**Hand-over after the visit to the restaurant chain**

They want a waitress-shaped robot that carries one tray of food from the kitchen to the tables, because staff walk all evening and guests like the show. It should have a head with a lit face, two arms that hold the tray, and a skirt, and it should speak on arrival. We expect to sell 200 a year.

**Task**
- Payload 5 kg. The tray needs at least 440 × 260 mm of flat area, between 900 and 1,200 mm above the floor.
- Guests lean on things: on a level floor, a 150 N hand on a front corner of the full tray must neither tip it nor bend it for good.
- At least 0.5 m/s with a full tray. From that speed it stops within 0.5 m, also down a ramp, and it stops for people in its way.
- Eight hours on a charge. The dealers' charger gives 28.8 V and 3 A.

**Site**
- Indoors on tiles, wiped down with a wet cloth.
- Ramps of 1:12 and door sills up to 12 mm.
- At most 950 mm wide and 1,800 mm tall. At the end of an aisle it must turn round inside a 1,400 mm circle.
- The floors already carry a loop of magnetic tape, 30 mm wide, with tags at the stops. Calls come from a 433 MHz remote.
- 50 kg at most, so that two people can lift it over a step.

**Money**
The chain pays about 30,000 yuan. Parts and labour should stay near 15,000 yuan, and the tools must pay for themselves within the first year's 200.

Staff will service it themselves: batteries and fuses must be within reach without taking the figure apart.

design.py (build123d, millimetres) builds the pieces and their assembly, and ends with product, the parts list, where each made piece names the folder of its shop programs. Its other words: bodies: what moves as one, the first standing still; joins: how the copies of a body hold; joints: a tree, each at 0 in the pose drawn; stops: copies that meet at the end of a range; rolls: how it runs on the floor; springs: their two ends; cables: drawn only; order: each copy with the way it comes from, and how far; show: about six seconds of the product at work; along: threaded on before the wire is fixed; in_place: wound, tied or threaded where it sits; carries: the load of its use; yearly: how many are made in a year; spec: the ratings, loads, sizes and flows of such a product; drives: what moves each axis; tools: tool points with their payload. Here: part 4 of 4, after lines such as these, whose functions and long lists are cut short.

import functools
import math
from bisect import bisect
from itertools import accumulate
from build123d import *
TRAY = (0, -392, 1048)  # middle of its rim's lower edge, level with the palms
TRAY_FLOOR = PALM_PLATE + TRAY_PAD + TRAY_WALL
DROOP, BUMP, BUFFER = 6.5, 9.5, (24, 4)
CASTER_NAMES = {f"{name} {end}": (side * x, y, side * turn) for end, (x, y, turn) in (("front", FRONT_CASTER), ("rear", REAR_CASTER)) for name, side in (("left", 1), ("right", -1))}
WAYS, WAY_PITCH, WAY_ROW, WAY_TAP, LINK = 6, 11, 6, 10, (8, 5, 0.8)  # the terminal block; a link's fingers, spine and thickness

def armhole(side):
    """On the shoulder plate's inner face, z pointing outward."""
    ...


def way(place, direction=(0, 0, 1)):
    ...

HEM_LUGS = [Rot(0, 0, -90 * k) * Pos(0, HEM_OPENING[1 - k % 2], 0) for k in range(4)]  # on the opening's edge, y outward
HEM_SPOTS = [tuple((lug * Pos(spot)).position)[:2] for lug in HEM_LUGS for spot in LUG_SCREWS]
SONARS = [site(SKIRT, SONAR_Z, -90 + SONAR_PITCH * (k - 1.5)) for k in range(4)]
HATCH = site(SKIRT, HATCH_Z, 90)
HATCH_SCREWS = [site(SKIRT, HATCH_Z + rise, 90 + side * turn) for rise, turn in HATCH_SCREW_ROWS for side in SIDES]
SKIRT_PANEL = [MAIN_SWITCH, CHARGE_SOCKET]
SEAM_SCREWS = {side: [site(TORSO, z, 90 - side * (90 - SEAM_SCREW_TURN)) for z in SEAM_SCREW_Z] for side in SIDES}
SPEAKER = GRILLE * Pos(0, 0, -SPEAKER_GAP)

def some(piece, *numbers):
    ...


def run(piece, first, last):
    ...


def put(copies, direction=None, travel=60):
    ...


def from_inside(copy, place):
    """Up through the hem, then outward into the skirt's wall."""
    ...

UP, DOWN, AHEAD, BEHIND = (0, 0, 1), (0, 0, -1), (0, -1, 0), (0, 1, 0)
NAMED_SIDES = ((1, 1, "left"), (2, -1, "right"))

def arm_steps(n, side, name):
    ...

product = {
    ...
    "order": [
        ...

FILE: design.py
        *[{"group": f"tape {n}", "steps": [put(f"Sensor bracket-{n}"), put(f"Tape sensor-{n}", AHEAD, 20), put(run("Unit screw", 29 + 2 * n, 30 + 2 * n), BEHIND, 30)]} for n in (1, 2)],
        {"group": "shelf", "steps": [put("Battery shelf-1"), put(run("Battery clip", 1, 3), UP, 30), put(run("Unit screw", 7, 12), UP, 40)]},
        {"group": "deck", "steps": [
            put("Deck-1"), put(run("Clinch nut", 1, 4) + run("Board standoff", 1, 6), DOWN, 25), put(run("Grommet", 1, 4), UP, 25), put("Deck liner-1", DOWN, 20), put(run("Liner screw", 1, 4), DOWN, 20),
            put(["Motor driver-1", "Motor driver-2", "Drive relay-1", "Fuse holder-1", "Charging fuse holder-1", "Precharge fuse holder-1", "Terminal block-1", "Radio receiver-1", "Voice module-1"], UP, 40),
            put(run("Unit screw", 13, 30), UP, 45), put(some("Terminal link", 1, 2), UP, 20), put(run("Terminal screw", 1, 2 * WAYS), UP, 20),
            put("Main board-1", UP, 30), put(run("Board screw", 1, 6), UP, 30)]},
        {"group": "mast", "steps": [put("Mast-1"), put("Mast foot-1", DOWN, 20), put("Waist plate-1", UP, 360), put("Mast cap-1", UP, 20), put(some("Rivet nut", 1, 2), AHEAD, 20)]},
        {"group": "speaker", "steps": [
            put("Speaker bracket-1"), put("Speaker-1", way(SPEAKER), 50), put(run("Button screw M4", 1, 4), way(SPEAKER), 20), put(run("Lock nut M4", 1, 4), -way(SPEAKER), 20)]},
        {"group": "skirt", "steps": [
            put("Skirt-1"), *[{"put": [f"Hem lug-{k + 1}"], "path": [tuple(way(at, AHEAD) * 40), (0, 0, -60)]} for k, at in enumerate(HEM_LUGS)], put(run("Lug bolt", 1, 8), DOWN, 20),
            *[{"put": [f"Lock nut M6-{33 + k}"], "path": [(0, 0, 25), (-x / 3, -y / 3, 0), (0, 0, -80)]} for k, (x, y) in enumerate(HEM_SPOTS)],
            *[from_inside(f"Tee nut-{k + 1}", at) for k, at in enumerate(HATCH_SCREWS)],
            *[put(f"Ultrasonic head-{k + 1}", way(at), 30) for k, at in enumerate(SONARS)],
            *[step for k, (copy, at) in enumerate(zip(("Main switch-1", "Charging socket-1"), SKIRT_PANEL))
              for step in (put(copy, way(at), 50), from_inside(f"Panel nut-{k + 1}", at))]]},
        {"group": "shoulders", "steps": [
            put("Crossbar-1"), put("Crossbar flange-1", DOWN, 20), put("End plate-1", (1, 0, 0), 20), put("End plate-2", (-1, 0, 0), 20), put("Neck tube-1", UP, 20), put("Head flange-1", UP, 20),
            put("Chest tab-1", AHEAD, 20), put("Neck grommet-1", UP, 20), put("Tube grommet-1", BEHIND, 20),
            *[put(some("Shoulder dowel", 2 * n - 1, 2 * n), way(armhole(side)), 20) for n, side, name in NAMED_SIDES]]},
        *[{"group": f"{name} strip", "steps": [put(f"{name.capitalize()} side strip-1"), *[put(f"Insert-{2 * n - 1 + k}", way(at), 20) for k, at in enumerate(SEAM_SCREWS[side])]]}
          for n, side, name in NAMED_SIDES],
        *[{"group": f"pad {n}", "steps": [put(f"Tray pad-{n}"), put(some("Tray stud", 2 * n - 1, 2 * n), UP, 20)]} for n in (1, 2)],
        {"group": "tray", "steps": [put("Tray-1"), put(["@pad 1", "@pad 2"], DOWN, 20)]},
        {"group": "chest", "steps": [put("Torso front-1"), put("Waist flange-1", BEHIND, 110), put("Chest bracket-1", BEHIND, 110),
                                     put(["@left strip", "@right strip", *some("Shoulder rib", 1, 2)], BEHIND, 110)]},
        {"group": "back", "steps": [
            put("Torso back-1"), put(["Touch screen-1", "Stop button-1", "Start button-1", "Brake release switch-1"], BEHIND, 50), put(run("Board screw", 11, 14) + run("Panel nut", 3, 5), AHEAD, 110)]},
        *[step for n, side, name in NAMED_SIDES for step in arm_steps(n, side, name)],
        {"group": "face", "steps": [
            put("Head front-1"), put("Visor frame-1", BEHIND, 150), put("Visor-1", AHEAD, 80), put("Head rib-1", BEHIND, 20),
            put("Chin plate-1", DOWN, 20), put("Ear cap-1", (1, 0, 0), 20), put("Ear cap-2", (-1, 0, 0), 20)]},
        {"group": "eyes", "steps": [
            put("Head bracket-1"), put(run("Face standoff", 1, 4), BEHIND, 35), put(some("Head post", 1, 2), BEHIND, 20), put(some("Button screw M4", 5, 6), AHEAD, 35),
            put("Face board-1", AHEAD, 20), put(run("Board screw", 7, 10), AHEAD, 20)]},
        put("Base plate-1"), put(run("Deck post", 1, 4) + run("Hem pin", 1, 4), UP, 20), put(run("Post screw", 1, 4) + run("Pin screw", 1, 4), DOWN, 22),
        put([f"@caster {n}" for n in range(1, 5)], UP, 60), put(run("Bridge bolt", 1, 16), DOWN, 22), put(run("Lock nut M6", 17, 32), UP, 90),
        put(["@tape 1", "@tape 2", *some("Lead clip", 1, 2)], UP, 60), put(run("Unit screw", 1, 6), UP, 50), put("@reader", DOWN, 30), put(some("Reader screw", 3, 4), DOWN, 20),
        put(run("Shelf spacer", 1, 4), UP, 20), put("@shelf", UP, 20), put(run("Shelf bolt", 1, 4), DOWN, 55), put(run("Lock nut M6", 41, 44), UP, 30),
        put(["@left post", "@right post"], UP, 20), put(["@left drive", "@right drive"], UP, 240), put(run("Block screw", 1, 4), DOWN, 22),
        put(some("Spring", 1, 2), UP, 40), put(["@left cap", "@right cap"], UP, 60), put(some("Stop bolt", 1, 2), DOWN, 135), put(some("Lock nut M8", 1, 2), UP, 40),
        put("@deck", UP, 30), put(run("Post screw", 5, 8), UP, 50), {"put": some("Post tie", 1, 2), "in_place": "tied"},
        put("@mast", UP, 50), put(run("Mast bolt", 1, 4), UP, 40), put("Grommet-5", UP, 20), {"put": some("Cable tie", 1, 2), "in_place": "tied"},
        put("@speaker", AHEAD, 40), put(some("Mast screw", 1, 2), AHEAD, 60),
        put("@skirt", UP, 1200),
        put("@shoulders", UP, 20), put(run("Shoulder screw", 1, 4), UP, 30), put(some("Back post", 1, 2), BEHIND, 40), put(some("Mast screw", 3, 4), AHEAD, 20),
        *[step for n, side, name in NAMED_SIDES for step in (put(f"@{name} arm", way(armhole(side)), 60), put(run("Shoulder screw", 1 + 4 * n, 4 + 4 * n), -way(armhole(side)), 16))],
        {"put": ["@chest"], "path": [(0, -170, 0), (0, 0, 560)]}, put(run("Large washer", 1, 4), UP, 20), put(run("Mast bolt", 5, 8), UP, 30), put("Chest screw-1", UP, 30),
        put("@back", BEHIND, 120), put(some("Back screw", 1, 2), BEHIND, 20), *[put(f"Seam screw-{k + 1}", way(at), 15) for k, at in enumerate(SEAM_SCREWS[1] + SEAM_SCREWS[-1])],
        put("Neck-1", UP, 90), put("@face", UP, 20), put("@eyes", BEHIND, 150), put(run("Neck screw", 1, 3), UP, 25), put("Head back-1", BEHIND, 150), put(some("Button screw M4", 7, 8), BEHIND, 20),
        put(["Left palm plate-1", "Right palm plate-1"], UP, 20), put(run("Tray screw", 1, 4), UP, 30), put("@tray", UP, 30), put(run("Tray washer", 1, 4), DOWN, 70), put(run("Tray nut", 1, 4), DOWN, 70),
        {"put": ["Bow tie-1"], "in_place": "tied"},
        *[put(copy, BEHIND, 340) for copy in some("Battery", 1, 2)], {"put": some("Battery strap", 1, 2), "in_place": "threaded"},
        put("Hatch-1", way(HATCH), 40), *[put(copy, way(at), 20) for k, at in enumerate(HATCH_SCREWS) for copy in (f"Large washer-{5 + k}", f"Skirt screw-{1 + k}")]],
    # It follows its closed loop of tape forward only, and turns on the spot.
    "show": [
        {"move": {"roll": 700}, "seconds": 2},
        {"move": {"left suspension": BUMP, "right suspension": BUMP}, "seconds": 0.4}, {"move": {"left suspension": 0, "right suspension": 0}, "seconds": 0.4},
        {"light": True, "seconds": 1},
        {"move": {"roll": 1050, **{f"{name} swivel": math.copysign(25, -y) for name, (x, y, turn) in CASTER_NAMES.items()}}, "seconds": 1.2},
        {"move": {"roll": 1400, **{f"{name} swivel": 0 for name in CASTER_NAMES}}, "seconds": 1.2}],
    "spec": {"size": [None, None, 1630], "grams": 50000, "volts": 24, "run_hours": 8,
             # a guest's hand leaning on a front corner of the tray; the payload stands under "carries"
             "loads": [{"on": "Tray-1", "newtons": 150, "way": DOWN, "at": (200, TRAY[1] - 140, TRAY[2] + TRAY_FLOOR)}]},
}
